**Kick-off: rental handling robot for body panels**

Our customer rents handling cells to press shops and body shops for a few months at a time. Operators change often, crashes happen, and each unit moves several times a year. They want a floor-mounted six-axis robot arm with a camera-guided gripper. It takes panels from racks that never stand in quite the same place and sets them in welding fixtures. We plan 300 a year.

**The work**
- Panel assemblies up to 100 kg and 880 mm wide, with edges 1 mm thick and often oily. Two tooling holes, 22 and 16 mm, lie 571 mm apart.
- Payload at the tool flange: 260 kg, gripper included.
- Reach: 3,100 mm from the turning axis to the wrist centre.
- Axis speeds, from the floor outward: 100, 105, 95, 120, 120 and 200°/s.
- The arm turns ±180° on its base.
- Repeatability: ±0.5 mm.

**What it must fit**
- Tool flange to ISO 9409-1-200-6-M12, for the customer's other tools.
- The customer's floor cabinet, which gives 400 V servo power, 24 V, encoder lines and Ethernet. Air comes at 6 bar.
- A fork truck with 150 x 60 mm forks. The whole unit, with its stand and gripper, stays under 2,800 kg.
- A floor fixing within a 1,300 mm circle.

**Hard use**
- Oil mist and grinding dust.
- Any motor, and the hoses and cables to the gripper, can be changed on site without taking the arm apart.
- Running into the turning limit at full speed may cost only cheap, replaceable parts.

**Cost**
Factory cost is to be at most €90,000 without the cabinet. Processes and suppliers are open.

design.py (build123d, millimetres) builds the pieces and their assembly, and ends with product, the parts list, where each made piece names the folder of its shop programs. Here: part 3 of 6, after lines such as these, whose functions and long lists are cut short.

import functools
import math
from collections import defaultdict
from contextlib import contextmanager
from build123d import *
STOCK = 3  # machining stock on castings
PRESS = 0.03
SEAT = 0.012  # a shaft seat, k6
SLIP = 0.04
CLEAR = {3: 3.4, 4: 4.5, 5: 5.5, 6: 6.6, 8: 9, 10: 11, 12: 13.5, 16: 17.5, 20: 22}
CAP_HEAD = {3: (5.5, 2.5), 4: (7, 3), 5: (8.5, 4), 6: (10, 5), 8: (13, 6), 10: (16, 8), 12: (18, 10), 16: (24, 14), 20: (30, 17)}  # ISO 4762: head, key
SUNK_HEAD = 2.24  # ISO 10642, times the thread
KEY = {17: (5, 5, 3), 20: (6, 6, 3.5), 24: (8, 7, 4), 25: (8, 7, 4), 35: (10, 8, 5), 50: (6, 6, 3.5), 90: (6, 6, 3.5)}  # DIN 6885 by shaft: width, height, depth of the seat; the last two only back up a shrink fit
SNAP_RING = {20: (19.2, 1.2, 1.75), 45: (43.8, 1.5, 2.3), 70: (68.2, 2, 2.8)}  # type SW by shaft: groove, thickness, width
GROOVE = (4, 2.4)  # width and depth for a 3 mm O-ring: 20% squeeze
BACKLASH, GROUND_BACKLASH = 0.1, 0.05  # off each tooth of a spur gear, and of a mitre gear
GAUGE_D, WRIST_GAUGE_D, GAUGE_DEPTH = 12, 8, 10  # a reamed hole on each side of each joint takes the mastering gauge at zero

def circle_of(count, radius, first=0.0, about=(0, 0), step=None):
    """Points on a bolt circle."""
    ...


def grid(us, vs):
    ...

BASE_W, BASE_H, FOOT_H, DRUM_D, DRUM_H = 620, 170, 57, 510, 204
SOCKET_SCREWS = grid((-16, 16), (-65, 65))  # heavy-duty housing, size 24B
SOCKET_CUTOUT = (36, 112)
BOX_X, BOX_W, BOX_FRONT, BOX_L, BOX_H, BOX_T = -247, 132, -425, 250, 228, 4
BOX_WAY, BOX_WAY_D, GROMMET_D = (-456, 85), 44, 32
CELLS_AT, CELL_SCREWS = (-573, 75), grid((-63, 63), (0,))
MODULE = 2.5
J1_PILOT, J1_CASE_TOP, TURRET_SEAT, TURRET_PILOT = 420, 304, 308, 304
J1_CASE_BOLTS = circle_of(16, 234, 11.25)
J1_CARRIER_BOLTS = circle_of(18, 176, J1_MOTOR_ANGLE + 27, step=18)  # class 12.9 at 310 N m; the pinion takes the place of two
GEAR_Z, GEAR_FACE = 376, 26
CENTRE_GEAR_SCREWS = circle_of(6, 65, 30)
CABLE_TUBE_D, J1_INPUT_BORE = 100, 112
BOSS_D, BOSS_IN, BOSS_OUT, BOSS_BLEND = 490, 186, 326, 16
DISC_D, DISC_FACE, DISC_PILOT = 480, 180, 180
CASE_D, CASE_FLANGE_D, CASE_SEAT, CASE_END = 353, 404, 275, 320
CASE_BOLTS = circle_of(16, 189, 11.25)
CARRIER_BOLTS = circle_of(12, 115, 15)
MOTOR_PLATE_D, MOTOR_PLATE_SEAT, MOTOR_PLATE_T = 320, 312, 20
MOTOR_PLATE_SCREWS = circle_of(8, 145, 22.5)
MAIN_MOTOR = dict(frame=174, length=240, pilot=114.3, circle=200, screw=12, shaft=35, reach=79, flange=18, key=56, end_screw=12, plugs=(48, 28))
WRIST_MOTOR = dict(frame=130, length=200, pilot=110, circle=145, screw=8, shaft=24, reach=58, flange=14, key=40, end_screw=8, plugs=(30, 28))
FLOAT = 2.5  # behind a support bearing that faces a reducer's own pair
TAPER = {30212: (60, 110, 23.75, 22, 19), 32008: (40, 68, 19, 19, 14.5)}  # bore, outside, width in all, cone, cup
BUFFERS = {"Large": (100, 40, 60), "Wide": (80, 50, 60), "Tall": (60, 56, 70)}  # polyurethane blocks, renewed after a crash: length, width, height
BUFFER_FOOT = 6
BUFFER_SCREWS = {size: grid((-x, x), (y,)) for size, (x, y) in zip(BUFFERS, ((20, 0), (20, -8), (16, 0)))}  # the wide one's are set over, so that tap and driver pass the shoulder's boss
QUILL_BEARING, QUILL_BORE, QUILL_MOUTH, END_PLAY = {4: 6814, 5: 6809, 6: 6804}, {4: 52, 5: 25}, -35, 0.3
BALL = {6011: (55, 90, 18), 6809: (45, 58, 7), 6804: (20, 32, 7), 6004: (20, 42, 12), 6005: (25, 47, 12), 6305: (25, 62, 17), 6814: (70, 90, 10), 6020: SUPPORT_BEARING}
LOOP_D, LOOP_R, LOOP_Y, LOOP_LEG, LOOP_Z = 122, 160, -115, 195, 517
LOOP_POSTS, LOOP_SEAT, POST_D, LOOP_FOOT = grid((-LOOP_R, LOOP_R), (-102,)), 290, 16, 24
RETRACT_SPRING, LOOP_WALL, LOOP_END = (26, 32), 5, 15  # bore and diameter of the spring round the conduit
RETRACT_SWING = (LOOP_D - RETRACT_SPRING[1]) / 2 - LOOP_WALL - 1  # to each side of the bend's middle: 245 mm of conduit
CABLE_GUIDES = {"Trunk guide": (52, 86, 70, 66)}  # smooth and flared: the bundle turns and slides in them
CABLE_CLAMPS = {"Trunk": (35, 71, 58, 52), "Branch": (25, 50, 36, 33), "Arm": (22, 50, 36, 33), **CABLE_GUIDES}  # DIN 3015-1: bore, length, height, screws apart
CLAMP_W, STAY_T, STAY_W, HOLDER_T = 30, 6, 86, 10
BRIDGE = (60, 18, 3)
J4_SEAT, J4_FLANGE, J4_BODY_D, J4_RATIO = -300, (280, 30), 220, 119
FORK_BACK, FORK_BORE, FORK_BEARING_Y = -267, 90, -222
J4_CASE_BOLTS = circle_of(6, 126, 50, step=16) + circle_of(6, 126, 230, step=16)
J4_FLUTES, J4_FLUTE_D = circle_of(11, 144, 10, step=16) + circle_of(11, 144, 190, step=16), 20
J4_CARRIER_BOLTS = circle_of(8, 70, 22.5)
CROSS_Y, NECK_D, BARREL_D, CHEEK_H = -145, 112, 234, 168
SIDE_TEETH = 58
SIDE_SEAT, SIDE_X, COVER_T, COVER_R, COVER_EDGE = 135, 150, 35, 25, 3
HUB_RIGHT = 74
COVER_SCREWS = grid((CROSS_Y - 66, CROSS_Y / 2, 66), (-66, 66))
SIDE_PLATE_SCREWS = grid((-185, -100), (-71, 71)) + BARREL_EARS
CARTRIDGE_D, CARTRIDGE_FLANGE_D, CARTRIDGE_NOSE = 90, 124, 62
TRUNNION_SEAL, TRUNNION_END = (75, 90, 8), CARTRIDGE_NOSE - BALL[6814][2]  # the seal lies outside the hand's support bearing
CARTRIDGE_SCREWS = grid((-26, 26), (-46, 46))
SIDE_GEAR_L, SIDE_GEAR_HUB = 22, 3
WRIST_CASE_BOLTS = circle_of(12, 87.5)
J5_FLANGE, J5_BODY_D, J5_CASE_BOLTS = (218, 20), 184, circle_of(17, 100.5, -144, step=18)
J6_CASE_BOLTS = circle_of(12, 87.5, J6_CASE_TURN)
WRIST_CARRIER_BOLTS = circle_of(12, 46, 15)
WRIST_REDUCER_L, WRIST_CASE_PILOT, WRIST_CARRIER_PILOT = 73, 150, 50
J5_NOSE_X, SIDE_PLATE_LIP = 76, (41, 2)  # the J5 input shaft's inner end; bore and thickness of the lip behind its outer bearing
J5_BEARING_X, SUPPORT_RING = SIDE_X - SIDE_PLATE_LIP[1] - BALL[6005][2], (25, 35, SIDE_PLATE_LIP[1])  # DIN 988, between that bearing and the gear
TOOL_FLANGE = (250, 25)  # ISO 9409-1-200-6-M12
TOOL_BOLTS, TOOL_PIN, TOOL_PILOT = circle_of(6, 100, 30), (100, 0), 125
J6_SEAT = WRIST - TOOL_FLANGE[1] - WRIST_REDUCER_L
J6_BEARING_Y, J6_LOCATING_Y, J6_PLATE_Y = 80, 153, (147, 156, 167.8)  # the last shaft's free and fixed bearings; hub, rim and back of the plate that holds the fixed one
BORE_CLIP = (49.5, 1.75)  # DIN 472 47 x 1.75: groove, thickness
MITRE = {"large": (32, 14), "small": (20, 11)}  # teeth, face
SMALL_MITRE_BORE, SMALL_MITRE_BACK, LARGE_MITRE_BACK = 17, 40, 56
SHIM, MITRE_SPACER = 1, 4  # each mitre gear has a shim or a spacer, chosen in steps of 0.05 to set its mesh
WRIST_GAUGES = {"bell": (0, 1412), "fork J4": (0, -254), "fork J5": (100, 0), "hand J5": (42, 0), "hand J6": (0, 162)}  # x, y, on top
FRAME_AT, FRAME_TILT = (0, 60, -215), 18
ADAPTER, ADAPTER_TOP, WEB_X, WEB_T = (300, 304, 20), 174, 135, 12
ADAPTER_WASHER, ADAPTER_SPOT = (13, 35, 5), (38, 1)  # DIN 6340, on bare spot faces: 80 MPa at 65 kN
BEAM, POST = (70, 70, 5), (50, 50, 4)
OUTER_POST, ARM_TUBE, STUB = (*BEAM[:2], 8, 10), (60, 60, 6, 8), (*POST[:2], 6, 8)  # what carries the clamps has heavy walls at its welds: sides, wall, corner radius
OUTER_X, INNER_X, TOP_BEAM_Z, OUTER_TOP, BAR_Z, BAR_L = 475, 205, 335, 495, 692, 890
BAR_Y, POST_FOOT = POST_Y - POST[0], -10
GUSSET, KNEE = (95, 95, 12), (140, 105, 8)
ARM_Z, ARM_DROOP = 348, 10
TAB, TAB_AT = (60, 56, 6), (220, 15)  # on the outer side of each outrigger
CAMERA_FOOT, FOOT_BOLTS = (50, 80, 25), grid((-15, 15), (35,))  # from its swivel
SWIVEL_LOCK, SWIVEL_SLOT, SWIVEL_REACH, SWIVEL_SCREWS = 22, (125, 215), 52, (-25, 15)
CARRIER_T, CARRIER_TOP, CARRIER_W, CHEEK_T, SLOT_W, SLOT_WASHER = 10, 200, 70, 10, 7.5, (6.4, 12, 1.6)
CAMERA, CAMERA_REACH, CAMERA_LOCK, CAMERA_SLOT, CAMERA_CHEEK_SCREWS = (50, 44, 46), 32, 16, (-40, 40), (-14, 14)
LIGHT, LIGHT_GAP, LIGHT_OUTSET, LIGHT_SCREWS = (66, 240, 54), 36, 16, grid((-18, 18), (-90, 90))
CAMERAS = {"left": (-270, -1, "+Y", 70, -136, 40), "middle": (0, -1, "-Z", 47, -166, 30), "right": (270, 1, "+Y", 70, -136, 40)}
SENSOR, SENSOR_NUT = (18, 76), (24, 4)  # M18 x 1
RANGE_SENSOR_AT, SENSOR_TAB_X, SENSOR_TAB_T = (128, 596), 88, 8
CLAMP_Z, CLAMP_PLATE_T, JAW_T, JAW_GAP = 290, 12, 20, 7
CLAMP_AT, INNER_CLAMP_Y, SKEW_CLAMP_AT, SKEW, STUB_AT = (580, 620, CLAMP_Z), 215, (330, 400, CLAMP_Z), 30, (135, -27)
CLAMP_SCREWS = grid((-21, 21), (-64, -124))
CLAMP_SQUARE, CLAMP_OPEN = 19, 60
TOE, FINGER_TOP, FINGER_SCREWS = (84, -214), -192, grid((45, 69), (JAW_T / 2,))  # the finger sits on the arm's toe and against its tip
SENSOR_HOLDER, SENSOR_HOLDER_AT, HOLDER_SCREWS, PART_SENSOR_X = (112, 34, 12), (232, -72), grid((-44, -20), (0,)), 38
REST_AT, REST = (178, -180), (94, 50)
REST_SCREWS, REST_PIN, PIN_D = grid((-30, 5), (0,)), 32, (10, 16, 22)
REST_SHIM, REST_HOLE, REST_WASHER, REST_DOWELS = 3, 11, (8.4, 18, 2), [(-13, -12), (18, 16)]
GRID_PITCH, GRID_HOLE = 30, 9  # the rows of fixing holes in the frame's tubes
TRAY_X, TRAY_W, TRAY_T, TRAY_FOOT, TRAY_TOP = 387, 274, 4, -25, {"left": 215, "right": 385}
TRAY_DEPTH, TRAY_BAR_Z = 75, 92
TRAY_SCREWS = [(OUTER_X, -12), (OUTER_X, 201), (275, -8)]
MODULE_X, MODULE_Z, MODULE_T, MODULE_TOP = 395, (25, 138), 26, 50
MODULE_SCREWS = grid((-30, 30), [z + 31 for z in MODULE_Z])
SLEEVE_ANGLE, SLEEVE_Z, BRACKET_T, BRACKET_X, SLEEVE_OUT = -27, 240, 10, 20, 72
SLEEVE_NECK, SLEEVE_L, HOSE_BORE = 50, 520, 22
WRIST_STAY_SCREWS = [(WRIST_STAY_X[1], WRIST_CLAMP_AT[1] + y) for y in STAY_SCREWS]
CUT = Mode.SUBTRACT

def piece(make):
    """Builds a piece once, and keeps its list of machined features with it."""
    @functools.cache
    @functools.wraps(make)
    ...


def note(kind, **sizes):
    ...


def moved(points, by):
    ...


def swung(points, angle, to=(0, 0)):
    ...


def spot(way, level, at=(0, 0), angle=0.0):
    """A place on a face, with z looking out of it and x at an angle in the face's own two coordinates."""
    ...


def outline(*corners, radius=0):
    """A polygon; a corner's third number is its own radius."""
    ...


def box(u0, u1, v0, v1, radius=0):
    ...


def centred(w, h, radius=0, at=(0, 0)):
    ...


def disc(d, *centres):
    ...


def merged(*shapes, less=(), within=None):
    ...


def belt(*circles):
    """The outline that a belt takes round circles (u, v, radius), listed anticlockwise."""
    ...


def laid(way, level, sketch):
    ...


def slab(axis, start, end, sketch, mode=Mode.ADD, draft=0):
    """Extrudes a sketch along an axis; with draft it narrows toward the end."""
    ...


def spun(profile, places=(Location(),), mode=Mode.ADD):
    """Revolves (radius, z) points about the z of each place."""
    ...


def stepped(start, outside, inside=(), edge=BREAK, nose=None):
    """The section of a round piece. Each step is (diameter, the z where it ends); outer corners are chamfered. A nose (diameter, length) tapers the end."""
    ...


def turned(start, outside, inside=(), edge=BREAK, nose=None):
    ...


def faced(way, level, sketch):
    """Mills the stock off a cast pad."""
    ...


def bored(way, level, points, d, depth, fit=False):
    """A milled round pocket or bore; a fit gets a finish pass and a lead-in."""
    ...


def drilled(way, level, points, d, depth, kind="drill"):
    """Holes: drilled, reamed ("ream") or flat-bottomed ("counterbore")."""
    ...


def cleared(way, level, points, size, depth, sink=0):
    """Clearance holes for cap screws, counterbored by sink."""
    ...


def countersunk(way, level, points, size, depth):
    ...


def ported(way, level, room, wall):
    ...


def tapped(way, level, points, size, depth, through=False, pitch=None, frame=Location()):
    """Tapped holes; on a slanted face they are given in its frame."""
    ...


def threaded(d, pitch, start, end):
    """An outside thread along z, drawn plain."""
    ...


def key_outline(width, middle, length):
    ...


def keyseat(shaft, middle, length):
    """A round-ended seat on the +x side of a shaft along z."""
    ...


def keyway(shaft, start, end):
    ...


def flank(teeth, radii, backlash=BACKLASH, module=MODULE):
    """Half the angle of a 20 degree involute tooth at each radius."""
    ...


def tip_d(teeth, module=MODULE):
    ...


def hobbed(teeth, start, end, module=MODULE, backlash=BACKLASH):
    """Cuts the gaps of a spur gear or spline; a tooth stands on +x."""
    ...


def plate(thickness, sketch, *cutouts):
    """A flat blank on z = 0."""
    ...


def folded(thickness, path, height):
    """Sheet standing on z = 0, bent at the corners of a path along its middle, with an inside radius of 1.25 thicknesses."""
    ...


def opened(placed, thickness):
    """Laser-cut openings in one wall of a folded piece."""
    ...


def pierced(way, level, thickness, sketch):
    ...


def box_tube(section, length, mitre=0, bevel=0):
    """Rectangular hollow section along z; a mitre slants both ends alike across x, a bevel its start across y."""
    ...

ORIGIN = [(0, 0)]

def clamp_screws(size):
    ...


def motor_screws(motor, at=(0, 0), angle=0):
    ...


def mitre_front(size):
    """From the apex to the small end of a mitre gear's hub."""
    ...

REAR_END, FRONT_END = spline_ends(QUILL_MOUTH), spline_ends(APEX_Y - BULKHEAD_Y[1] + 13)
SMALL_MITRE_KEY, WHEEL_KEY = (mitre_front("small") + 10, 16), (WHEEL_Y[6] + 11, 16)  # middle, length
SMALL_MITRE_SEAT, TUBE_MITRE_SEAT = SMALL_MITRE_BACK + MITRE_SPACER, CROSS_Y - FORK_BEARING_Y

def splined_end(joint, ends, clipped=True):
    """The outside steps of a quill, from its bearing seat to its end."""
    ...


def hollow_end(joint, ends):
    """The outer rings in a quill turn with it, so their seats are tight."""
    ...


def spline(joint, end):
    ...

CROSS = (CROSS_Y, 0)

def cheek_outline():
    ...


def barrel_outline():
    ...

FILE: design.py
@functools.cache
def wrist_fork_casting():
    with BuildPart() as part:
        slab("X", -SIDE_SEAT - STOCK, -75, cheek_outline())
        slab("X", -SIDE_SEAT - STOCK, -88, barrel_outline())
        slab("X", -88, -66, disc(J5_BODY_D + 26))
        slab("X", 78, SIDE_X + STOCK, cheek_outline())
        slab("X", -75, 78, merged(disc(NECK_D, CROSS), box(CROSS_Y - CHEEK_H / 2, CROSS_Y, -NECK_D / 2, NECK_D / 2)))
        slab("Y", -245, -200, centred(150, NECK_D, 30))
        slab("Y", FORK_BACK - STOCK, -241, disc(204))
        slab("X", -SIDE_X - 9, SIDE_X + 9, disc(CARTRIDGE_D - 2 * STOCK, CROSS, (0, 0)), CUT)
        slab("X", -92, 92, disc(CARTRIDGE_D + 2, CROSS), CUT)
        slab("X", -SIDE_X, -60, disc(J5_BODY_D - 2 * STOCK - 1), CUT)
        slab("Y", FORK_BACK - STOCK, CROSS_Y, disc(82), CUT)
        slab("Y", FORK_BEARING_Y + 10, CROSS_Y, disc(88), CUT)
    return part.part


@piece
def make_wrist_fork():
    with BuildPart() as part:
        add(wrist_fork_casting())
        faced("-Y", FORK_BACK, disc(210))
        bored("-Y", FORK_BACK, ORIGIN, FORK_BORE, FORK_BEARING_Y - FORK_BACK, fit=True)
        bored("-Y", FORK_BEARING_Y, ORIGIN, 85, 11)
        tapped("-Y", FORK_BACK, J4_CARRIER_BOLTS, 12, 17)
        faced("-X", -SIDE_SEAT, box(-235, 122, -122, 122))
        bored("-X", -SIDE_SEAT, ORIGIN, J5_FLANGE[0] + 1, J5_FLANGE[1])
        bored("-X", J5_FLANGE[1] - SIDE_SEAT, ORIGIN, J5_BODY_D, 49, fit=True)
        bored("-X", -SIDE_SEAT, [CROSS], CARTRIDGE_D, 44, fit=True)
        tapped("-X", J5_FLANGE[1] - SIDE_SEAT, J5_CASE_BOLTS, 8, 17)
        tapped("-X", -SIDE_SEAT, SIDE_PLATE_SCREWS, 8, 17)
        tapped("-X", -SIDE_SEAT, moved(CARTRIDGE_SCREWS, CROSS), 6, 14)
        faced("+X", SIDE_X, box(-235, 90, -90, 90))
        bored("+X", SIDE_X, [CROSS, (0, 0)], CARTRIDGE_FLANGE_D + 1, SIDE_X - SIDE_SEAT)
        bored("+X", SIDE_SEAT, [CROSS, (0, 0)], CARTRIDGE_D, 57, fit=True)
        tapped("+X", SIDE_SEAT, CARTRIDGE_SCREWS + moved(CARTRIDGE_SCREWS, CROSS), 6, 14)
        tapped("+X", SIDE_X, COVER_SCREWS, 6, 14)
        tapped("-Z", -CHEEK_H / 2, WRIST_STAY_SCREWS, 8, 16)
        for way, s in (("+Z", 1), ("-Z", -1)):
            ported(way, s * NECK_D / 2, "fork", 13)
        for name, top in (("fork J4", 102), ("fork J5", CHEEK_H / 2)):
            drilled("+Z", top, [WRIST_GAUGES[name]], WRIST_GAUGE_D, GAUGE_DEPTH, "ream")
    return part.part


@piece
def make_side_plate():
    """It lies on the fork alone; the reducer's pilot centres the bearing of the J5 input shaft, and a lip keeps it in."""
    t, (mouth, lip), pilot = SIDE_X - SIDE_SEAT, SIDE_PLATE_LIP, 3
    with BuildPart() as part:
        plate(t, merged(cheek_outline(), barrel_outline()), disc(mouth), disc(CARTRIDGE_FLANGE_D + 1, CROSS), disc(24, *grid((0,), (-50, 50))))  # with two ways for the grease
        cleared("+Z", t, SIDE_PLATE_SCREWS, 8, t, sink=9)
        tapped("+Z", t, COVER_SCREWS, 6, t, through=True)
        bored("-Z", 0, ORIGIN, WRIST_CASE_PILOT, pilot, fit=True)
        bored("-Z", pilot, ORIGIN, BALL[6005][1], t - pilot - lip, fit=True)
    return part.part


@piece
def make_gear_cover():
    with BuildPart() as part:
        slab("Z", 0, COVER_T, cheek_outline())
        chamfer(part.edges().group_by(Axis.Z)[-1], COVER_EDGE)
        note("profile", way="+Z", level=COVER_T, sketch=cheek_outline(), depth=COVER_T, edge=COVER_EDGE)
        bored("-Z", 0, [CROSS, (0, 0)], tip_d(SIDE_TEETH) + 5, COVER_T - 6)
        cleared("+Z", COVER_T, COVER_SCREWS, 6, COVER_T, sink=7)
        ported("+Z", COVER_T, "cover", 6)
    return part.part


@piece
def make_cartridge():  # z from the forearm's axis
    _, seat, width = BALL[6005]
    with BuildPart() as part:
        turned(TRUNNION_END, [(BALL[6814][0], CARTRIDGE_NOSE), (TRUNNION_SEAL[0], 80), (CARTRIDGE_D - SLIP, SIDE_SEAT + SHIM), (CARTRIDGE_FLANGE_D, SIDE_X)],
               [(54, CARTRIDGE_NOSE), (seat, CARTRIDGE_NOSE + width), (41, SIDE_X - width), (seat, SIDE_X)], edge=0.8)
        cleared("+Z", SIDE_X, CARTRIDGE_SCREWS, 6, SIDE_X - SIDE_SEAT - SHIM, sink=7)
    return part.part


def clip_groove(start):  # for circlip DIN 471 25 x 1.2
    return [(25 + SEAT, start), (23.9, start + 1.3)]


GEAR_END = SIDE_X + SIDE_GEAR_L
CLIPPED_END = [*clip_groove(GEAR_END), (25 + SEAT, GEAR_END + 4.5)]
J6_CLIP_Y = J6_LOCATING_Y + BALL[6005][2]
SIDE_KEY = (SIDE_X + SIDE_GEAR_L / 2, 18)
LARGE_MITRE_KEY = (44, 18)


@piece
def make_cross_shaft(size):
    back, d, seat = (LARGE_MITRE_BACK, 25, LARGE_MITRE_KEY) if size == "large" else (SMALL_MITRE_BACK, SMALL_MITRE_BORE, SMALL_MITRE_KEY)
    with BuildPart() as part:
        turned(mitre_front(size), [(d + SEAT, back), (30, CARTRIDGE_NOSE), *CLIPPED_END])
        keyseat(d, *seat)
        keyseat(25, *SIDE_KEY)
    return part.part


SLEEVE_Z_RANGE = (6, 50)  # the input sleeve of a wrist reducer, from its flange


@piece
def make_j5_input_shaft():
    """It runs between two bearings, one in the reducer's carrier and one in the side plate; each locates it one way."""
    d, _, width = BALL[6804]
    with BuildPart() as part:
        turned(J5_NOSE_X, [(d + SEAT, J5_NOSE_X + width), (23, SIDE_SEAT - 46), (25 + SEAT + PRESS, SIDE_SEAT - SLEEVE_Z_RANGE[0]), (30, J5_BEARING_X), *CLIPPED_END])
        keyseat(25, SIDE_SEAT - 28, SIDE_KEY[1])
        keyseat(25, *SIDE_KEY)
    return part.part


@piece
def make_j6_input_shaft():
    with BuildPart() as part:
        turned(mitre_front("small"), [(SMALL_MITRE_BORE + SEAT, SMALL_MITRE_SEAT), (30, J6_BEARING_Y), *clip_groove(J6_CLIP_Y), (25 + SEAT, J6_SEAT + 46)])
        keyseat(SMALL_MITRE_BORE, *SMALL_MITRE_KEY)
        keyseat(25, J6_SEAT + 28, SIDE_KEY[1])
    return part.part


HUB_LEFT = WRIST_REDUCER_L - SIDE_SEAT


@functools.cache
def j6_housing_casting():
    with BuildPart() as part:
        slab("X", HUB_LEFT - STOCK, HUB_RIGHT + STOCK, disc(132))
        spun([(0, 0), (46, 0), (46, 100, 10), (98, 151, 6), (98, J6_SEAT + STOCK), (0, J6_SEAT + STOCK)], [spot("+Y", 0)])
        slab("X", -34, 43, disc(100), CUT)
        slab("X", 43, HUB_RIGHT + STOCK, disc(83), CUT)
        spun([(0, 0), (28, 0), (28, 103), (37, 103), (37, 107), (69, 143), (69, J6_PLATE_Y[1]), (72, J6_PLATE_Y[1] + STOCK), (72, J6_SEAT + 9), (0, J6_SEAT + 9)], [spot("+Y", 0)], CUT)
    return part.part

@piece
def make_j6_housing():
    with BuildPart() as part:
        add(j6_housing_casting())
        faced("+Y", J6_SEAT, disc(200))
        bored("+Y", J6_SEAT, ORIGIN, WRIST_CASE_PILOT, J6_SEAT - J6_PLATE_Y[1], fit=True)
        bored("+Y", 100 + STOCK, ORIGIN, 72, STOCK)
        bored("+Y", 100, ORIGIN, BALL[6305][1], 100 - J6_BEARING_Y + 1, fit=True)
        tapped("+Y", J6_SEAT, J6_CASE_BOLTS, 8, 17)
        faced("-X", HUB_LEFT, disc(134))
        bored("-X", HUB_LEFT, ORIGIN, WRIST_CARRIER_PILOT, 6, fit=True)
        tapped("-X", HUB_LEFT, WRIST_CARRIER_BOLTS, 10, 20)
        faced("+X", HUB_RIGHT, disc(134))
        bored("+X", HUB_RIGHT, ORIGIN, BALL[6814][1], HUB_RIGHT - TRUNNION_END + FLOAT, fit=True)
        for way, s in (("+Z", 1), ("-Z", -1)):
            ported(way, s * 66, "hand", 17)
        for name, top in (("hand J5", 66), ("hand J6", 98)):
            drilled("+Z", top, [WRIST_GAUGES[name]], WRIST_GAUGE_D, GAUGE_DEPTH, "ream")
    return part.part


@piece
def make_tool_flange():  # ISO 9409-1-200-6-M12
    d, t = TOOL_FLANGE
    with BuildPart() as part:
        turned(-t, [(d, 0)], [(WRIST_CARRIER_PILOT, -8), (TOOL_PILOT, 0)], edge=1)
        tapped("-Z", -t, WRIST_CARRIER_BOLTS, 10, t - 8, through=True)
        tapped("+Z", 0, TOOL_BOLTS, 12, t, through=True)
        drilled("+Z", 0, [TOOL_PIN], 12, 14, "ream")
        drilled("+X", d / 2, [(0, -t / 2)], WRIST_GAUGE_D, GAUGE_DEPTH, "ream")
        drilled("+Z", 0, J6_CASE_BOLTS, 14, t)  # for the driver
    return part.part


# ======== Gripper ========
def in_frame(y, z):
    """A point given from the tool flange, in the tilted frame."""
    return swung([(y - FRAME_AT[1], z - FRAME_AT[2])], FRAME_TILT)[0]


BRACKET_SCREWS = grid((-74, -46), (152,))


@piece
def make_adapter_plate():
    w, h, t = ADAPTER
    with BuildPart() as part:
        plate(t, box(ADAPTER_TOP - h, ADAPTER_TOP, -w / 2, w / 2, 8), disc(77))
        drilled("+Z", t, TOOL_BOLTS, CLEAR[12], t)
        drilled("+Z", t, TOOL_BOLTS, *ADAPTER_SPOT, "counterbore")
        drilled("+Z", t, [TOOL_PIN], 12, t, "ream")
        tapped("+Z", t, [(z, x) for x, z in BRACKET_SCREWS], 8, t, through=True)
        bored("-Z", 0, ORIGIN, 80, t, fit=True)
    return part.part


@piece
def make_centring_ring():
    with BuildPart() as part:
        turned(-7.8, [(TOOL_PILOT - SLIP, 0), (80 + 2 * PRESS, 12)], [(64, 12)])
    return part.part


@piece
def make_adapter_web():
    half, (_, h, t) = BEAM[0] / 2, ADAPTER
    window = belt((*in_frame(105, -35), 26), (*in_frame(105, 50), 26))
    with BuildPart() as part:
        plate(WEB_T, outline(in_frame(t, ADAPTER_TOP - 8), in_frame(t, ADAPTER_TOP - h + 8), (-half, 5), (-half, half), (half - 8, half), (half - 8, TOP_BEAM_Z - half), (-half, TOP_BEAM_Z - half), (-half, TOP_BEAM_Z + half - 8)), window)
    return part.part


BEAM_L = 2 * OUTER_X - BEAM[0]


def hole_rows(section, ways, start, end):
    """Fixing holes along a tube, through both walls."""
    for way in ways:
        drilled(way, -section[0] / 2, grid((0,), range(start, end, GRID_PITCH)), GRID_HOLE, section[0])


@piece
def make_beam():
    with BuildPart() as part:
        box_tube(BEAM, BEAM_L)
        tapped("-X", -BEAM[0] / 2, [(TRAY_SCREWS[2][1], BEAM_L / 2 + s * TRAY_SCREWS[2][0]) for s in (-1, 1)], 5, BEAM[2], through=True)
        hole_rows(BEAM, ("-Y",), 20, BEAM_L)
    return part.part


@piece
def make_outer_post():
    foot = BEAM[1] / 2 + 8
    with BuildPart() as part:
        box_tube(OUTER_POST, OUTER_TOP + foot)
        tapped("-Y", -BEAM[1] / 2, [(0, z + foot) for _, z in TRAY_SCREWS[:2]], 5, OUTER_POST[2], through=True)
        hole_rows(BEAM, ("-X", "-Y"), 440, OUTER_TOP + 40)
        hole_rows(BEAM, ("-X",), 110, 340)
        hole_rows(BEAM, ("-Y",), 290, 340)
    return part.part


@piece
def make_inner_post():
    with BuildPart() as part:
        box_tube(POST, BAR_Z + POST[1] / 2 - POST_FOOT)
        hole_rows(POST, ("-X",), 490, 690)
        hole_rows(POST, ("-Y",), 100, 690)
    return part.part


@piece
def make_camera_bar():
    with BuildPart() as part:
        box_tube(POST, BAR_L)
        hole_rows(POST, ("-X", "-Y"), 40, BAR_L - GRID_PITCH)
    return part.part


@piece
def make_parking_strut():
    with BuildPart() as part:
        box_tube(POST, 255)
        hole_rows(POST, ("-X", "-Y"), 85, 250)
    return part.part


@piece
def make_outrigger():
    with BuildPart() as part:
        box_tube(ARM_TUBE, (CLAMP_AT[1] - BEAM[0] / 2) / math.cos(math.radians(ARM_DROOP)), -ARM_DROOP)
        hole_rows(ARM_TUBE, ("-Y",), 60, 560)
    return part.part


@piece
def make_outrigger_tab():
    length, width, t = TAB
    with BuildPart() as part:
        plate(t, outline((0, -width / 2), (length, -width / 2, 6), (length, width / 2, 6), (0, width / 2)), disc(GRID_HOLE, *grid((length - 20,), (-GRID_PITCH / 2, GRID_PITCH / 2))))
    return part.part


@piece
def make_tie_bridge():
    length, height, t = BRIDGE
    with BuildPart() as part:
        plate(t, outline((-length / 2, 0), (length / 2, 0), (length / 2, height, 6), (-length / 2, height, 6)), centred(length - 24, 2 * height - 16, 2))
    return part.part


@piece
def make_bar_gusset():
    across, down, t = GUSSET
    with BuildPart() as part:
        plate(t, outline((0, 0), (0, -down), (16, -down), (across, -10), (across, 0)))
    return part.part


@piece
def make_outrigger_knee():
    along, down, t = KNEE
    tip, = swung([(along, 0)], -ARM_DROOP)
    with BuildPart() as part:
        plate(t, outline((0, 0), (0, -down), (14, -down), (tip[0], tip[1] - 14), tip), disc(26, (38, -52)))
    return part.part


@piece
def make_clamp_stub():
    """Ties the skew clamp's plate to the right outrigger."""
    with BuildPart() as part:
        box_tube(STUB, OUTER_X - ARM_TUBE[0] / 2 - STUB_START[0], bevel=SKEW)
        hole_rows(POST, ("-X",), 50, 170)
    return part.part


STUB_START, = swung([(CLAMP_PLATE_T, STUB_AT[0])], SKEW, SKEW_CLAMP_AT)


@piece
def make_sensor_tab():
    with BuildPart() as part:
        plate(SENSOR_TAB_T, belt((SENSOR_TAB_X, BAR_Z, 24), (*RANGE_SENSOR_AT, 31)), disc(SENSOR[0] + 0.5, RANGE_SENSOR_AT))
    return part.part


def curved_slot(radius, angles, width):
    with BuildSketch() as sketch:
        with BuildLine(mode=Mode.PRIVATE):
            arc = CenterArc((0, 0), radius, angles[0], angles[1] - angles[0])
        SlotArc(arc, width)
    return sketch.sketch


@piece
def make_camera_foot():  # its swivel is the x axis; it lies on the bar with its underside
    width, length, t = CAMERA_FOOT
    with BuildPart() as part:
        slab("Y", -SWIVEL_LOCK - 10, length - SWIVEL_LOCK - 10, centred(width, t))
        tapped("-Z", -t / 2, FOOT_BOLTS, 8, t, through=True)
        for way, s in SIDES:
            tapped(way, s * width / 2, FOOT_SCREWS, 6, 14)
    return part.part


FOOT_SCREWS = grid((0, -SWIVEL_LOCK), (0,))


# On a cheek, the origin is its pivot, x runs up the carrier and y looks away from the work.
@piece
def make_swivel_cheek():
    with BuildPart() as part:
        plate(CHEEK_T, outline((-38, -SWIVEL_REACH), (26, -SWIVEL_REACH), (26, -30, 10), (8, 10, 10), (-17, 34, 12), (-38, 13, 15)), curved_slot(SWIVEL_LOCK, SWIVEL_SLOT, SLOT_W))
        drilled("+Z", CHEEK_T, ORIGIN, CLEAR[6], CHEEK_T)
        tapped("-Y", -SWIVEL_REACH, grid(SWIVEL_SCREWS, (CHEEK_T / 2,)), 5, 12)
    return part.part


@piece
def make_camera_cheek():
    with BuildPart() as part:
        plate(CHEEK_T, outline((-22, CAMERA_REACH), (-22, -20, 12), (28, -20, 10), (28, CAMERA_REACH)), curved_slot(CAMERA_LOCK, CAMERA_SLOT, SLOT_W))
        drilled("+Z", CHEEK_T, ORIGIN, CLEAR[6], CHEEK_T)
        tapped("+Y", CAMERA_REACH, grid(CAMERA_CHEEK_SCREWS, (CHEEK_T / 2,)), 5, 12)
    return part.part


def light_at(which):
    x, s, _, _, camera, _ = CAMERAS[which]
    return s * LIGHT_OUTSET * bool(x), camera + LIGHT_GAP + LIGHT[1] / 2


def carrier_holes(which):
    """For the swivel cheek, the camera's cheek and the light."""
    _, s, _, _, camera, _ = CAMERAS[which]
    x = s * (CAMERA_FOOT[0] + CHEEK_T) / 2
    return grid((x,), SWIVEL_SCREWS), moved(grid((x,), CAMERA_CHEEK_SCREWS), (0, camera)), moved(LIGHT_SCREWS, light_at(which))


@piece
def make_camera_carrier(which):  # the outer two are wider, and shield their lights
    x, s, _, _, camera, _ = CAMERAS[which]
    half, foot, (swivel, *others) = CARRIER_W / 2, camera - 22, carrier_holes(which)
    wing, tip = (56, (0, 50)) if x else (half + 3, (-26, 26))
    corners = [(-half, foot), (wing, foot), (wing, CARRIER_TOP - 70), (tip[1], CARRIER_TOP), (tip[0], CARRIER_TOP), (-half, CARRIER_TOP - 90)]
    with BuildPart() as part:
        plate(CARRIER_T, outline(*[(s * u, v) for u, v in corners], radius=5))
        countersunk("-Z", 0, swivel, 5, CARRIER_T)
        drilled("+Z", CARRIER_T, sum(others, []), CLEAR[5], CARRIER_T)
    return part.part


# On the pieces of a clamp, the origin is its pivot, x points to the work and y up.
@piece
def make_clamp_plate(inner):
    """The inner plate reaches back to both beams."""
    beams, top, foot = BEAM[0] / 2 - INNER_CLAMP_Y, TOP_BEAM_Z + 22 - CLAMP_Z, -10 - CLAMP_Z
    back = [(-60, -160), (beams + 20, foot), (beams, foot, 0), (beams, top, 0), (-60, 34)] if inner else [(-32, -160), (-32, 34, 30)]
    windows = [box(52, 74, -125, -62, 10), box(118, 168, -122, -82, 12)] + [box(beams + 30, -55, -135, -5, 20)] * inner
    with BuildPart() as part:
        plate(CLAMP_PLATE_T, outline((130, 34), (172, 6), (225, -20), (225, -98), (200, -112), (200, -140), (225, -152), (225, -200), (128, -200), (112, -176), (60, -184), (40, -160), *back, radius=8), disc(30), *windows)
        tapped("+Z", CLAMP_PLATE_T, CLAMP_SCREWS + moved(REST_SCREWS, REST_AT), 8, CLAMP_PLATE_T, through=True)
        tapped("+Z", CLAMP_PLATE_T, moved(HOLDER_SCREWS, SENSOR_HOLDER_AT), 6, CLAMP_PLATE_T, through=True)
        drilled("+Z", CLAMP_PLATE_T, moved(REST_DOWELS, REST_AT), 8, CLAMP_PLATE_T, "ream")
    return part.part


@piece
def make_clamp_arm():
    tip, top = TOE
    with BuildPart() as part:
        plate(JAW_T, outline((-31, 31, 20), (31, 31, 20), (31, top, 3), (tip, top), (tip, top - 30, 4), (-31, top - 30, 36)), centred(CLAMP_SQUARE + 0.2, CLAMP_SQUARE + 0.2, 1))
        tapped("+Y", top, FINGER_SCREWS, 8, 16)
    return part.part


@piece
def make_clamp_finger():
    (tip, seat), pad = TOE, REST_AT[1] - REST[1] / 2 - 1  # a panel of 1 mm lies between
    with BuildPart() as part:
        plate(JAW_T, outline((35, FINGER_TOP), (100, FINGER_TOP), (122, -222), (132, -222), (136, pad), (165, pad), (165, -238), (118, -258), (tip, -242), (tip, seat, 0), (35, seat), radius=3), disc(4, TOE))
        drilled("+Y", FINGER_TOP, FINGER_SCREWS, CLEAR[8], FINGER_TOP - seat)
    return part.part


@piece
def make_sensor_holder():  # it stands on the clamp's plate with its edge y = 0
    length, width, t = SENSOR_HOLDER
    with BuildPart() as part:
        plate(t, box(-length / 2, length / 2, 0, width, 4), disc(SENSOR[0] + 0.5, (PART_SENSOR_X, width / 2)))
        drilled("+Y", width, moved(HOLDER_SCREWS, (0, t / 2)), CLEAR[6], width)
    return part.part


@piece
def make_clamp_rest():
    length, side = REST
    with BuildPart() as part:
        slab("X", -length / 2, length / 2, centred(side, side))
        drilled("+Z", side / 2, REST_SCREWS, REST_HOLE, side)
        drilled("+Z", side / 2, REST_DOWELS, 8, side, "ream")
        drilled("-Y", -side / 2, [(REST_PIN, 0)], PIN_D[0], side, "ream")
    return part.part


@piece
def make_rest_shim():
    with BuildPart() as part:
        plate(REST_SHIM, centred(*REST), disc(REST_HOLE, *REST_SCREWS), disc(CLEAR[8], *REST_DOWELS))
    return part.part


@piece
def make_locating_pin(diamond):
    """A long round pin finds and places the panel; a diamond pin, free along the line between the two, keeps it from turning."""
    with BuildPart() as part:
        shank = (PIN_D[0] + PRESS, 0)
        if diamond:
            turned(-24, [shank, (PIN_D[1], 14), (12, 24)], edge=0.9)
            flats = outline((-6, 0), (0, -11), (6, 0), (0, 11))
            note("profile", way="+Z", level=24, sketch=flats, depth=24.5, edge=0)
            slab("Z", -0.5, 24, merged(disc(30), less=[flats]), CUT)
        else:
            turned(-24, [shank, (PIN_D[2], 52)], edge=0.9, nose=(8, 30))
    return part.part


@piece
def make_valve_tray(which):
    s, t, half = {"left": -1, "right": 1}[which], TRAY_T, (TRAY_W - TRAY_T) / 2
    def here(points):
        return [(s * (x - TRAY_X), z - TRAY_FOOT) for x, z in points]
    with BuildPart() as part:
        folded(t, [(-half, -TRAY_DEPTH), (-half, -t / 2), (half, -t / 2), (half, -TRAY_DEPTH)], TRAY_TOP[which] - TRAY_FOOT)
        pierced("+Y", 0, t, disc(CLEAR[5] + 0.5, *here(TRAY_SCREWS)))
        tapped("+Y", 0, here(moved(MODULE_SCREWS, (MODULE_X, 0))), 4, t, through=True)
    return part.part


@piece
def make_tray_bar():
    with BuildPart() as part:
        plate(TRAY_T, centred(TRAY_W, 24))
    return part.part


BRACKET_FOOT = 132


@piece
def make_hose_bracket():
    corner = (BRACKET_X, -BRACKET_T / 2)
    with BuildPart() as part:
        folded(BRACKET_T, [(-90, corner[1]), corner, circle_of(1, SLEEVE_OUT + 45, SLEEVE_ANGLE - 90, corner)[0]], 375 - BRACKET_FOOT)
        pierced("+Y", 0, BRACKET_T, merged(disc(CLEAR[8], *moved(BRACKET_SCREWS, (0, -BRACKET_FOOT))), box(-100, -28, 70, 260, 6)))
        opened(Pos(0, 0, -BRACKET_FOOT) * SLEEVE_PLACE * disc(SLEEVE_NECK + 0.6), BRACKET_T)
    return part.part


SLEEVE_PLACE = Pos(*circle_of(1, SLEEVE_OUT, SLEEVE_ANGLE - 90, (BRACKET_X, -BRACKET_T / 2))[0], SLEEVE_Z) * Rot(0, 0, SLEEVE_ANGLE) * Rot(0, 90, 0)


# ======== Bought parts ========
def hexagon(across):
    return outline(*circle_of(6, across / math.sqrt(3)))


@piece
def make_cap_screw(d, length):
    head, socket = CAP_HEAD[d]
    with BuildPart() as part:
        spun([(0, -length), (d / 2 - 0.4, -length), (d / 2, 0.4 - length), (d / 2, 0), (head / 2, 0), (head / 2, 0.9 * d), (head / 2 - 0.1 * d, d), (0, d)])
        slab("Z", 0.45 * d, d, hexagon(socket), CUT)
    return part.part


@piece
def make_sunk_screw(d, length):
    head = SUNK_HEAD * d / 2
    with BuildPart() as part:
        spun([(0, -length), (d / 2, -length), (d / 2, d / 2 - head), (head, 0), (0, 0)])
        slab("Z", -0.4 * d, 0, hexagon(d * 2 / 3), CUT)
    return part.part


@piece
def make_grease_plug():  # DIN 906; its taper is left out
    with BuildPart() as part:
        turned(-8, [(10, 0)])
        slab("Z", -4, 0, hexagon(5), CUT)
        threaded(10, 1, 0, -8)
    return part.part


@piece
def make_grommet():
    hole = GROMMET_D
    with BuildPart() as part:
        turned(-3, [(hole + 3, 0), (hole, BOX_T), (hole + 6, BOX_T + 3)], [(hole - 7, BOX_T + 3)], edge=1)
    return part.part


@piece
def make_ring(bore, d, length):
    """A washer, dowel, spacer or buffer."""
    with BuildPart() as part:
        turned(0, [(d, length)], [(bore, length)])
    return part.part


def key(shaft, radius, middle, length):
    """Lies in its seat, on +x of a shaft along z."""
    width, height, depth = KEY[shaft]
    slab("X", radius - depth, radius - depth + height, key_outline(width, middle, length))


@piece
def make_key(shaft, length):
    with BuildPart() as part:
        key(shaft, 0, 0, length)
    return part.part


@piece
def make_circlip():  # DIN 471 25 x 1.2
    with BuildPart() as part:
        slab("Z", 0, 1.2, merged(disc(29.5, (-0.5, 0)), disc(6, (14.5, 4), (14.5, -4)), less=[disc(23.9), box(0, 20, -0.8, 0.8), disc(2, (15, 4), (15, -4))]))
    return part.part


@piece
def make_spur_gear(teeth, bore, face, hub=0):
    with BuildPart() as part:
        turned(0, [(bore + 7, hub)] * bool(hub) + [(tip_d(teeth), hub + face)], [(bore, hub + face)])
        keyway(round(bore), 0, hub + face)
        hobbed(teeth, hub, hub + face)
    return part.part


@piece
def make_bore_circlip():  # DIN 472 47 x 1.75
    groove, thickness = BORE_CLIP
    with BuildPart() as part:
        slab("Z", 0, thickness, merged(merged(disc(groove), less=[disc(42.5, (0.9, 0))]), disc(6.4, (20.6, 7), (20.6, -7)), less=[box(0, 30, -4.4, 4.4), disc(2.5, (20.6, 7), (20.6, -7))], within=disc(groove)))
    return part.part


@piece
def make_snap_ring(shaft):
    groove, thickness, width = SNAP_RING[shaft]
    with BuildPart() as part:
        slab("Z", 0, thickness, merged(disc(groove + 2 * width), less=[disc(groove), box(-shaft, 0, -1.5, 1.5)]))
    return part.part


@piece
def make_buffer(size):
    """Its screws bear on a steel plate that is moulded into its foot."""
    length, width, height = BUFFERS[size]
    with BuildPart() as part:
        slab("Z", 0, height, centred(length, width, 4))
        chamfer(part.edges().group_by(Axis.Z)[-1], 2)
        cleared("+Z", height, BUFFER_SCREWS[size], 8, height, sink=height - BUFFER_FOOT)
    return part.part


@piece
def make_clamp_half(size):
    """A clamp has a rubber lining, drawn as squeezed on the bundle; a guide's bore is flared."""
    bore, length, height, _ = CABLE_CLAMPS[size]
    with BuildPart() as part:
        slab("Z", 0, height / 2, centred(length, CLAMP_W, 3))
        slab("Y", -CLAMP_W, CLAMP_W, disc(bore), CUT)
        if size in CABLE_GUIDES:
            spun([(0, 5), (bore / 2, 5), (bore / 2 + 4, CLAMP_W / 2), (0, CLAMP_W / 2)], [spot(way, 0) for way in ("-Y", "+Y")], CUT)
        cleared("+Z", height / 2, clamp_screws(size), 6, height / 2)
    return part.part


@piece
def make_lock_nut(d, outside, width, pitch):
    with BuildPart() as part:
        turned(0, [(outside, width)], edge=1)
        tapped("+Z", width, ORIGIN, d, width, through=True, pitch=pitch)
        slab("Z", 0, width, merged(*[centred(6, 6, 0, p) for p in circle_of(4, outside / 2)]), CUT)
    return part.part


def ball_track(bore, outside, width, play, inset):
    land = bore / 2 + 0.16 * (outside - bore) + play
    return [(land, inset), (land, 0.28 * width), (land - 0.05 * (outside - bore), width / 2), (land, 0.72 * width), (land, width - inset)]


@piece
def make_inner_ring(bore, outside, width):
    with BuildPart() as part:
        spun([(bore / 2, 0.3), (bore / 2 + 0.3, 0), *ball_track(bore, outside, width, 0, 0), (bore / 2 + 0.3, width), (bore / 2, width - 0.3)])
    return part.part


@piece
def make_outer_ring(bore, outside, width):
    """With its balls, cage and seals."""
    rim = outside / 2 - 0.14 * (outside - bore)
    with BuildPart() as part:
        spun([(rim, 0.6), (rim, 0), (outside / 2 - 0.3, 0), (outside / 2, 0.3), (outside / 2, width - 0.3), (outside / 2 - 0.3, width), (rim, width), (rim, width - 0.6), *ball_track(bore, outside, width, 0.04, 0.6)[::-1]])
    return part.part


def raceway(number, z):
    bore, outside, _, _, cup = TAPER[number]
    return outside / 2 - 0.07 * (outside - bore) - (cup - z) * math.tan(math.radians(14))


@piece
def make_taper_cup(number):
    _, outside, _, _, cup = TAPER[number]
    with BuildPart() as part:
        spun([(raceway(number, 0) + 0.04, 0), (outside / 2, 0, 1), (outside / 2, cup), (raceway(number, cup) + 0.04, cup)])
    return part.part


@piece
def make_taper_cone(number):
    """With its rollers and cage."""
    bore, outside, width, cone, cup = TAPER[number]
    rib = bore / 2 + 0.2 * (outside - bore)
    with BuildPart() as part:
        spun([(bore / 2, width - cone), (rib - 2, width - cone), (rib - 2, 3), (raceway(number, 2), 2), (raceway(number, cup), cup), (rib, cup + 2), (rib, width), (bore / 2, width, 1)])
    return part.part


@piece
def make_shaft_seal(bore, outside, width):
    r, big = bore / 2, outside / 2
    with BuildPart() as part:
        spun([(r + 1.5, 0), (big, 0), (big, width), (big - 2, width), (big - 2, 2), (r + 3.5, 2), (r + 3, width - 1), (r, width - 1), (r, width - 3)])
    return part.part


@piece
def make_o_ring(bore):
    with BuildPart() as part:
        Torus(bore / 2 + 1.5, 1.5)
    return part.part


def mitre_teeth(size, hub, bores):
    """The apex is the origin; hub and bores list (diameter, the z where it ends). A tooth stands on +x."""
    teeth, face = MITRE[size]
    cone, half = MODULE * teeth / math.sqrt(2), math.sqrt(0.5)
    small, front = 1 - face / cone, mitre_front(size)
    def on_back_cone(height, scale=1.0):
        return (cone + height) * half * scale, (cone - height) * half * scale
    heights = [MODULE * k for k in (-1.4, -0.6, 0, 0.5, 1)]
    def section(scale, backlash):
        side = [(h, a / half) for h, a in zip(heights, flank(teeth / half, [cone + h for h in heights], backlash))]
        return Face(Wire.make_polygon([(r, r * math.tan(a), z) for h, a in side + [(h, -a) for h, a in side[::-1]] for r, z in [on_back_cone(h, scale)]]))
    def side(start, steps):
        return [(d / 2, z) for (d, b), a in zip(steps, [start] + [z for _, z in steps]) for z in (a, b)]
    with BuildPart(mode=Mode.PRIVATE) as tooth:  # crowned: thickest in the middle of its face
        loft([section(small + 0.01, 2 * GROUND_BACKLASH), section((1 + small) / 2, GROUND_BACKLASH), section(0.99, 2 * GROUND_BACKLASH)], ruled=True)
    heel, toe, rim = on_back_cone(-1.25 * MODULE), on_back_cone(-1.25 * MODULE, small), on_back_cone(-2.6 * MODULE)
    spun([(toe[0] - 1.5, front), toe, heel, rim, *side(rim[1], hub), *side(front, bores)[::-1]])
    with PolarLocations(0, teeth):
        add(tooth.part)


@piece
def make_mitre_gear(size, bore, hub, back, keyway_end=0):
    with BuildPart() as part:
        mitre_teeth(size, [(hub, back)], [(bore, back)])
        keyway(bore, keyway_end, back)
    return part.part


# ---- Servo motors: the flange's face is z = 0, the shaft points to +z, the sockets stand on +x and open toward the flange. ----
MOTORS = {"main": MAIN_MOTOR, "wrist": WRIST_MOTOR}


def octagon(across, corner):
    a, b = across / 2, across / 2 - corner
    return outline(*[p for k in range(4) for p in swung([(a, -b), (a, b)], 90 * k)])


def motor_socket(size, which):
    """The middle of the mouth of the power (0) or encoder (1) socket."""
    m = MOTORS[size]
    return Vector((m["frame"] + m["plugs"][which]) / 2, (m["plugs"][1 - which] / 2 + 1) * (2 * which - 1), 32 - m["length"])


@piece
def make_motor_housing(size):
    m = MOTORS[size]
    frame, length, flange = m["frame"], m["length"], m["flange"]
    with BuildPart() as part:
        slab("Z", -length, -flange, octagon(frame, 0.29 * frame))
        slab("Z", -length, -flange, disc(CAP_HEAD[m["screw"]][0] + 5, *motor_screws(m)), CUT)
        slab("Z", -flange, 0, octagon(frame, 0.08 * frame))
        turned(0, [(m["pilot"] - SLIP, 5)])
        spun(stepped(-length, [(frame - 20, -flange - 6), (m["shaft"] + 5.1, 5)], edge=0), mode=CUT)
        slab("Z", -2.4, 0, merged(disc(m["pilot"] + 9.5), less=[disc(m["pilot"] + 1.5)]), CUT)  # O-ring groove
        drilled("+Z", 0, motor_screws(m), CLEAR[m["screw"]], flange)
        for which, plug in enumerate(m["plugs"]):
            x, y, z = motor_socket(size, which)
            slab("Z", z - 30, z - 8, centred(plug + 2, plug - 4, 4, (x - 3, y)))
            slab("Z", z - 8, z, disc(plug - 10, (x, y)))
    return part.part


@piece
def make_motor_stator(size):
    m = MOTORS[size]
    d, back, front = m["frame"] - 20, 58 - m["length"], -m["flange"] - 10
    with BuildPart() as part:
        turned(back, [(d - 14, back + 14), (d, front - 14), (d - 14, front)], [(0.6 * m["frame"], front)], edge=2)
    return part.part


@piece
def make_motor_rotor(size):
    m = MOTORS[size]
    journal, reach = m["shaft"] + 5, m["reach"]
    with BuildPart() as part:
        turned(-m["length"] - 10, [(14, -m["length"] + 0.1), (journal, 72 - m["length"]), (0.6 * m["frame"] - 1.6, -m["flange"] - 24), (journal + 10, -m["flange"] - 6.1), (journal, 8), (m["shaft"], reach)])
        key(m["shaft"], m["shaft"] / 2, reach - 5 - m["key"] / 2, m["key"])
        tapped("+Z", reach, ORIGIN, m["end_screw"], 2.5 * m["end_screw"])
    return part.part


@piece
def make_motor_brake(size):
    m = MOTORS[size]
    with BuildPart() as part:
        turned(2 - m["length"], [(m["frame"] - 20, 36 - m["length"]), (m["frame"] - 40, 52 - m["length"])], [(m["shaft"] + 5.1, 52 - m["length"])])
    return part.part


@piece
def make_motor_encoder(size):
    m = MOTORS[size]
    back, boss = -m["length"], 0.18 * m["frame"]
    with BuildPart() as part:
        slab("Z", back - 16, back, octagon(m["frame"], 0.29 * m["frame"]))
        chamfer(part.edges().group_by(Axis.Z)[0], 4)
        turned(back - 18 - boss, [(0.37 * m["frame"], back - 22), (0.72 * m["frame"], back - 10)], edge=2)
        slab("Z", back - 11, back, disc(14.1), CUT)
        heads = circle_of(4, 0.28 * m["frame"], 45)  # the cap's screws, sunk in
        slab("Z", back - 22, back - 18, merged(disc(11, *heads), less=[disc(8.5, *heads)]), CUT)
        slab("Z", back - 22, back - 19, merged(*[Pos(at) * hexagon(4) for at in heads]), CUT)
    return part.part


# ---- Cycloidal reducers: case with its pin ring, carrier with its discs and cranks, input, and two main bearings. ----
MAIN_BEARING = {"J1": ((370, 416, 22), (208, 254)), "Shoulder": ((280, 320, 25), (192, 257)), "J4": ((170, 200, 16), (-47, 4)),
                "J5": ((140, 168, 15), (10, 48)), "J6": ((120, 144, 14), (10, 48))}  # sizes, levels; back to back at 40 degrees, so that J6's pair acts 149 apart
INPUT_BEARING = {"J1": ((150, 190, 20), (218, 294)), "J4": ((70, 90, 10), (-54, 14))}


# The O-rings on a reducer's faces: bore, the way the face looks, its level, and the part that has the groove.
FACE_SEALS = {"J1": [(427, "-Z", DRUM_H, "case"), (313, "+Z", TURRET_SEAT, "carrier")],
              "Shoulder": [(267, "+Z", MOTOR_PLATE_SEAT, "case"), (267, "-Z", DISC_FACE, "carrier"), (195, "-Z", DISC_FACE, "carrier")],
              "J4": [(224, "-Z", 0, "case"), (165, "+Z", FORK_BACK - J4_SEAT, "carrier"), (103, "+Z", FORK_BACK - J4_SEAT, "carrier")],
              "J5": [(112, "+Z", WRIST_REDUCER_L, "carrier"), (63, "+Z", WRIST_REDUCER_L, "carrier")]}
FACE_SEALS["J6"] = FACE_SEALS["J5"] + [(155, "-Z", 0, "case")]


def seal_grooves(unit, which):
    for bore, way, level, part in FACE_SEALS[unit]:
        if part == which:
            slab("Z", level, level - int(way[0] + "1") * GROOVE[1], merged(disc(bore - 1 + 2 * GROOVE[0]), less=[disc(bore - 1)]), CUT)


def case_bore(unit, end):
    (bore, outside, width), (low, high) = MAIN_BEARING[unit]
    return [(outside, low + width), (outside - 0.4 * (outside - bore), high), (outside, end)]


def carrier_body(unit, end):
    """Its flanges bear on the inner rings and close the case."""
    (bore, outside, width), (low, high) = MAIN_BEARING[unit]
    shoulder = bore + 0.3 * (outside - bore)
    return [(outside - 1, low - 1), (shoulder, low), (bore, high + width), (shoulder, high + width + 1), (outside - 1, end)]


def input_bore(unit, end):
    (bore, outside, width), (low, high) = INPUT_BEARING[unit]
    shoulder = outside - 0.4 * (outside - bore)
    return [(shoulder, low), (outside, low + width), (shoulder, low + width + 2), (bore + 1, high - 2), (shoulder, high), (outside, high + width), (shoulder, end)]


@piece
def make_j1_case():
    with BuildPart() as part:
        turned(DRUM_H - 8, [(J1_PILOT - SLIP, DRUM_H), (DRUM_D, J1_CASE_TOP)], case_bore("J1", J1_CASE_TOP), edge=1)
        cleared("+Z", J1_CASE_TOP, J1_CASE_BOLTS, 16, J1_CASE_TOP - DRUM_H, sink=18)
        seal_grooves("J1", "case")
    return part.part


@piece
def make_j1_carrier():
    top = TURRET_SEAT + 8
    with BuildPart() as part:
        turned(DRUM_H - 5, [*carrier_body("J1", TURRET_SEAT), (TURRET_PILOT - SLIP, top)], [(J1_INPUT_BORE, 215), *input_bore("J1", top)])
        tapped("+Z", TURRET_SEAT, J1_CARRIER_BOLTS, 16, 26)
        seal_grooves("J1", "carrier")
    return part.part


@piece
def make_j1_input():
    with BuildPart() as part:
        turned(215.1, [(150, GEAR_Z)], [(J1_INPUT_BORE, GEAR_Z)])
        tapped("+Z", GEAR_Z, CENTRE_GEAR_SCREWS, 8, 16)
    return part.part


@piece
def make_shoulder_case():
    with BuildPart() as part:
        turned(BOSS_IN, [(CASE_D - SLIP, CASE_SEAT), (CASE_FLANGE_D, CASE_END)], [*case_bore("Shoulder", 296), (260, MOTOR_PLATE_SEAT), (MOTOR_PLATE_D, CASE_END)], edge=1)
        cleared("+Z", CASE_END, CASE_BOLTS, 12, CASE_END - CASE_SEAT, sink=13)
        seal_grooves("Shoulder", "case")
        tapped("+Z", MOTOR_PLATE_SEAT, MOTOR_PLATE_SCREWS, 10, 11)
    return part.part


@piece
def make_shoulder_carrier():
    with BuildPart() as part:
        turned(DISC_FACE - 5, [(DISC_PILOT - SLIP, DISC_FACE), *carrier_body("Shoulder", 293)], [(0, 200), (55, 293)])
        cleared("+Z", 293, CARRIER_BOLTS, 16, 293 - DISC_FACE, sink=293 - CASE_SEAT)
        seal_grooves("Shoulder", "carrier")
    return part.part


@piece
def make_shoulder_input():  # z from the motor's flange
    seat = MAIN_MOTOR["reach"] + 1
    with BuildPart() as part:
        turned(8, [(54, 120)], [(MAIN_MOTOR["shaft"], seat), (CLEAR[12], seat + 12), (22, 120)])
        keyway(MAIN_MOTOR["shaft"], 8, seat)
    return part.part


@piece
def make_j4_case():
    d, t = J4_FLANGE
    with BuildPart() as part:
        turned(-55, [(J4_BODY_D - SLIP, 0), (d, t)], case_bore("J4", t), edge=1.5)
        cleared("+Z", t, J4_CASE_BOLTS, 10, t)
        slab("Z", 0, t, disc(J4_FLUTE_D, *J4_FLUTES), CUT)
        seal_grooves("J4", "case")
    return part.part


@piece
def make_j4_carrier():
    face, nose = FORK_BACK - J4_SEAT, FORK_BEARING_Y - BALL[6011][2] - J4_SEAT
    with BuildPart() as part:
        turned(-55, [*carrier_body("J4", face), (FORK_BORE - SLIP, nose)], [*input_bore("J4", 26), (80, nose)])
        cleared("-Z", -55, J4_CARRIER_BOLTS, 12, face + 55, sink=22)
        seal_grooves("J4", "carrier")
    return part.part

@piece
def make_j4_input():  # z rearward from the cross shafts' axis
    with BuildPart() as part:
        turned(CROSS_Y - J4_SEAT - 25, splined_end(4, FRONT_END, clipped=False), hollow_end(4, FRONT_END))
        spline(4, FRONT_END[4])
    return part.part


@piece
def make_j5_case():
    """Its flange lies half a millimetre under the fork's face, and has a flat toward the cross shaft."""
    d, t = J5_FLANGE
    with BuildPart() as part:
        turned(-2.5, [(WRIST_CASE_PILOT - SLIP, 0.5), (d, t), (J5_BODY_D - SLIP, 66)], [(140, 3.5), *case_bore("J5", 66)])
        slab("Z", 0, t, box(-d, -97, -d, d), CUT)
        cleared("-Z", 0.5, J5_CASE_BOLTS, 8, t - 0.5, sink=9.5)
    return part.part


@piece
def make_j6_case():
    with BuildPart() as part:
        turned(-4, [(WRIST_CASE_PILOT - SLIP, 0), (190, 20), (160 - SLIP, 66)], case_bore("J6", 66))
        cleared("+Z", 20, WRIST_CASE_BOLTS, 8, 20)
        seal_grooves("J6", "case")
    return part.part


@piece
def make_wrist_carrier(unit):
    """J6's input gear is captive; J5's comes apart, to be pressed on its shaft, whose nose bearing has a seat behind it."""
    (start, end), floor = SLEEVE_Z_RANGE, SIDE_SEAT - J5_NOSE_X + END_PLAY
    room = {"J5": [(39, end + 1.5), (BALL[6804][1], floor), (29, floor + 2)], "J6": [(35.5, start - 0.1), (38.1, end + 0.1)]}[unit]
    with BuildPart() as part:
        turned(4, [*carrier_body(unit, WRIST_REDUCER_L), (WRIST_CARRIER_PILOT - SLIP, WRIST_REDUCER_L + 5)], room + [(0, WRIST_REDUCER_L + 5)])
        cleared("-Z", 4, WRIST_CARRIER_BOLTS, 10, WRIST_REDUCER_L - 4, sink=14)
        seal_grooves(unit, "carrier")
    return part.part


@piece
def make_wrist_input():
    start, end = SLEEVE_Z_RANGE
    with BuildPart() as part:
        turned(start, [(38, end)], [(25, end)])
        keyway(25, start, end)
    return part.part


# ---- Connectors: z = 0 is the panel's outer face. ----
@piece
def make_bulkhead_housing():
    with BuildPart() as part:
        slab("Z", -16, 0, centred(SOCKET_CUTOUT[0] - 2, SOCKET_CUTOUT[1] - 2, 3))
        slab("Z", 0, 4, centred(46, 142, 5))
        slab("Z", 4, 28, centred(43, 120, 6))
        drilled("+Z", 4, SOCKET_SCREWS, CLEAR[4], 4)
    return part.part


@piece
def make_hood_plug():
    """With its gland and the start of the cable to the cabinet."""
    with BuildPart() as part:
        slab("X", -21.5, 21.5, outline((-60, 28), (60, 28), (60, 105, 12), (42, 135, 8), (-60, 135, 8)))
        slab("Z", 135, 150, Pos(0, -12) * hexagon(30))
        slab("Z", 150, 165, disc(26, (0, -12)))
        slab("Z", 165, 275, disc(16, (0, -12)))
    return part.part


@piece
def make_round_socket(reach):
    """A bulkhead socket or air coupling with an M20 x 1.5 neck."""
    with BuildPart() as part:
        turned(-14, [(20, 0), (24, min(reach, 90))] + [(14, reach)] * (reach > 90))
        slab("Z", 0, 5, hexagon(26))
        threaded(20, 1.5, 0, -14)
    return part.part


@piece
def make_battery_case():
    with BuildPart() as part:
        slab("Z", 0, 38, centred(112, 120, 6))
        slab("Z", 0, 6, centred(138, 24, 6))
        cleared("+Z", 6, CELL_SCREWS, 4, 6)
    return part.part


# ---- Dress pack ----
@piece
def make_dress_loop():
    """A return bend about its own centre. Its right collar grips the conduit, and its left one lets it slide."""
    r = LOOP_D / 2
    with BuildPart() as part:
        revolve(Plane.XZ * disc(LOOP_D, (-LOOP_R, 0)), Axis.Z, 180)
        spun(stepped(0, [(LOOP_D, LOOP_LEG - 60), (LOOP_D + 12, LOOP_LEG - 35), (LOOP_D + 4, LOOP_LEG - 25), (LOOP_D + 12, LOOP_LEG)], [(LOOP_D - 2 * LOOP_WALL, LOOP_LEG - LOOP_END), (HOSE_BORE, LOOP_LEG)], edge=0), [spot("+Y", 0, (s * LOOP_R, 0)) for s in (-1, 1)])
        spun([(0, -LOOP_END), (RETRACT_SPRING[0] / 2, -LOOP_END), (RETRACT_SPRING[0] / 2, -10), (RETRACT_SPRING[0] / 2 + 5, 0), (0, 0)], [spot("+Y", LOOP_LEG, (-LOOP_R, 0))], CUT)
        for angle in (245, 320):  # latches
            slab("Z", -28, 28, Rot(0, 0, angle) * box(LOOP_R + r - 8, LOOP_R + r + 5, -14, 14, 3))
        feet = moved(LOOP_POSTS, (0, -LOOP_Y))
        slab("Z", -r - 4 - LOOP_FOOT, -r + 12, merged(*[centred(30, 30, 6, at) for at in feet]))
        revolve(Plane.XZ * disc(LOOP_D - 2 * LOOP_WALL, (-LOOP_R, 0)), Axis.Z, 180, mode=CUT)
        drilled("-Z", -r - 4 - LOOP_FOOT, feet, POST_D + 0.4, LOOP_FOOT)
        drilled("-Y", feet[0][1] - 15, [(x, -r - 4 - LOOP_FOOT / 2) for x, _ in feet], CLEAR[6], 15)
    return part.part


@piece
def make_retract_spring():
    """A compression spring, drawn plain, seated on both end walls of the bend. It holds the conduit out against the outer wall;
    a pull from the wrist shortens it until the conduit lies on the inner wall"""
    r, seat = LOOP_R + RETRACT_SWING, LOOP_LEG - LOOP_END
    with BuildPart() as part:
        with BuildLine() as path:
            ease = TangentArc((LOOP_R, seat), ((LOOP_R + r) / 2, seat / 2), tangent=(0, -1))
            TangentArc(ease @ 1, (r, 0), tangent=ease % 1)
            mirror(about=Plane.YZ)
            ThreePointArc((r, 0), (0, -r), (-r, 0))
        sweep(laid("Y", seat, merged(disc(RETRACT_SPRING[1], (LOOP_R, 0)), less=[disc(RETRACT_SPRING[0], (LOOP_R, 0))])), path.wire())
    return part.part


@piece
def make_dress_sleeve():
    t = BRACKET_T / 2
    with BuildPart() as part:
        spun([(HOSE_BORE / 2, -32), (SLEEVE_NECK / 2, -32), (SLEEVE_NECK / 2, t), (42, t), (42, 32), (62, 32, 4), (62, 95, 10), (43, 150, 30), (42, SLEEVE_L, 30), (HOSE_BORE / 2, SLEEVE_L),
              (HOSE_BORE / 2, SLEEVE_L - 24), (18, SLEEVE_L - 40), (18, 4), (HOSE_BORE / 2, -12)])
        threaded(SLEEVE_NECK, 1.5, t, -32)
    return part.part
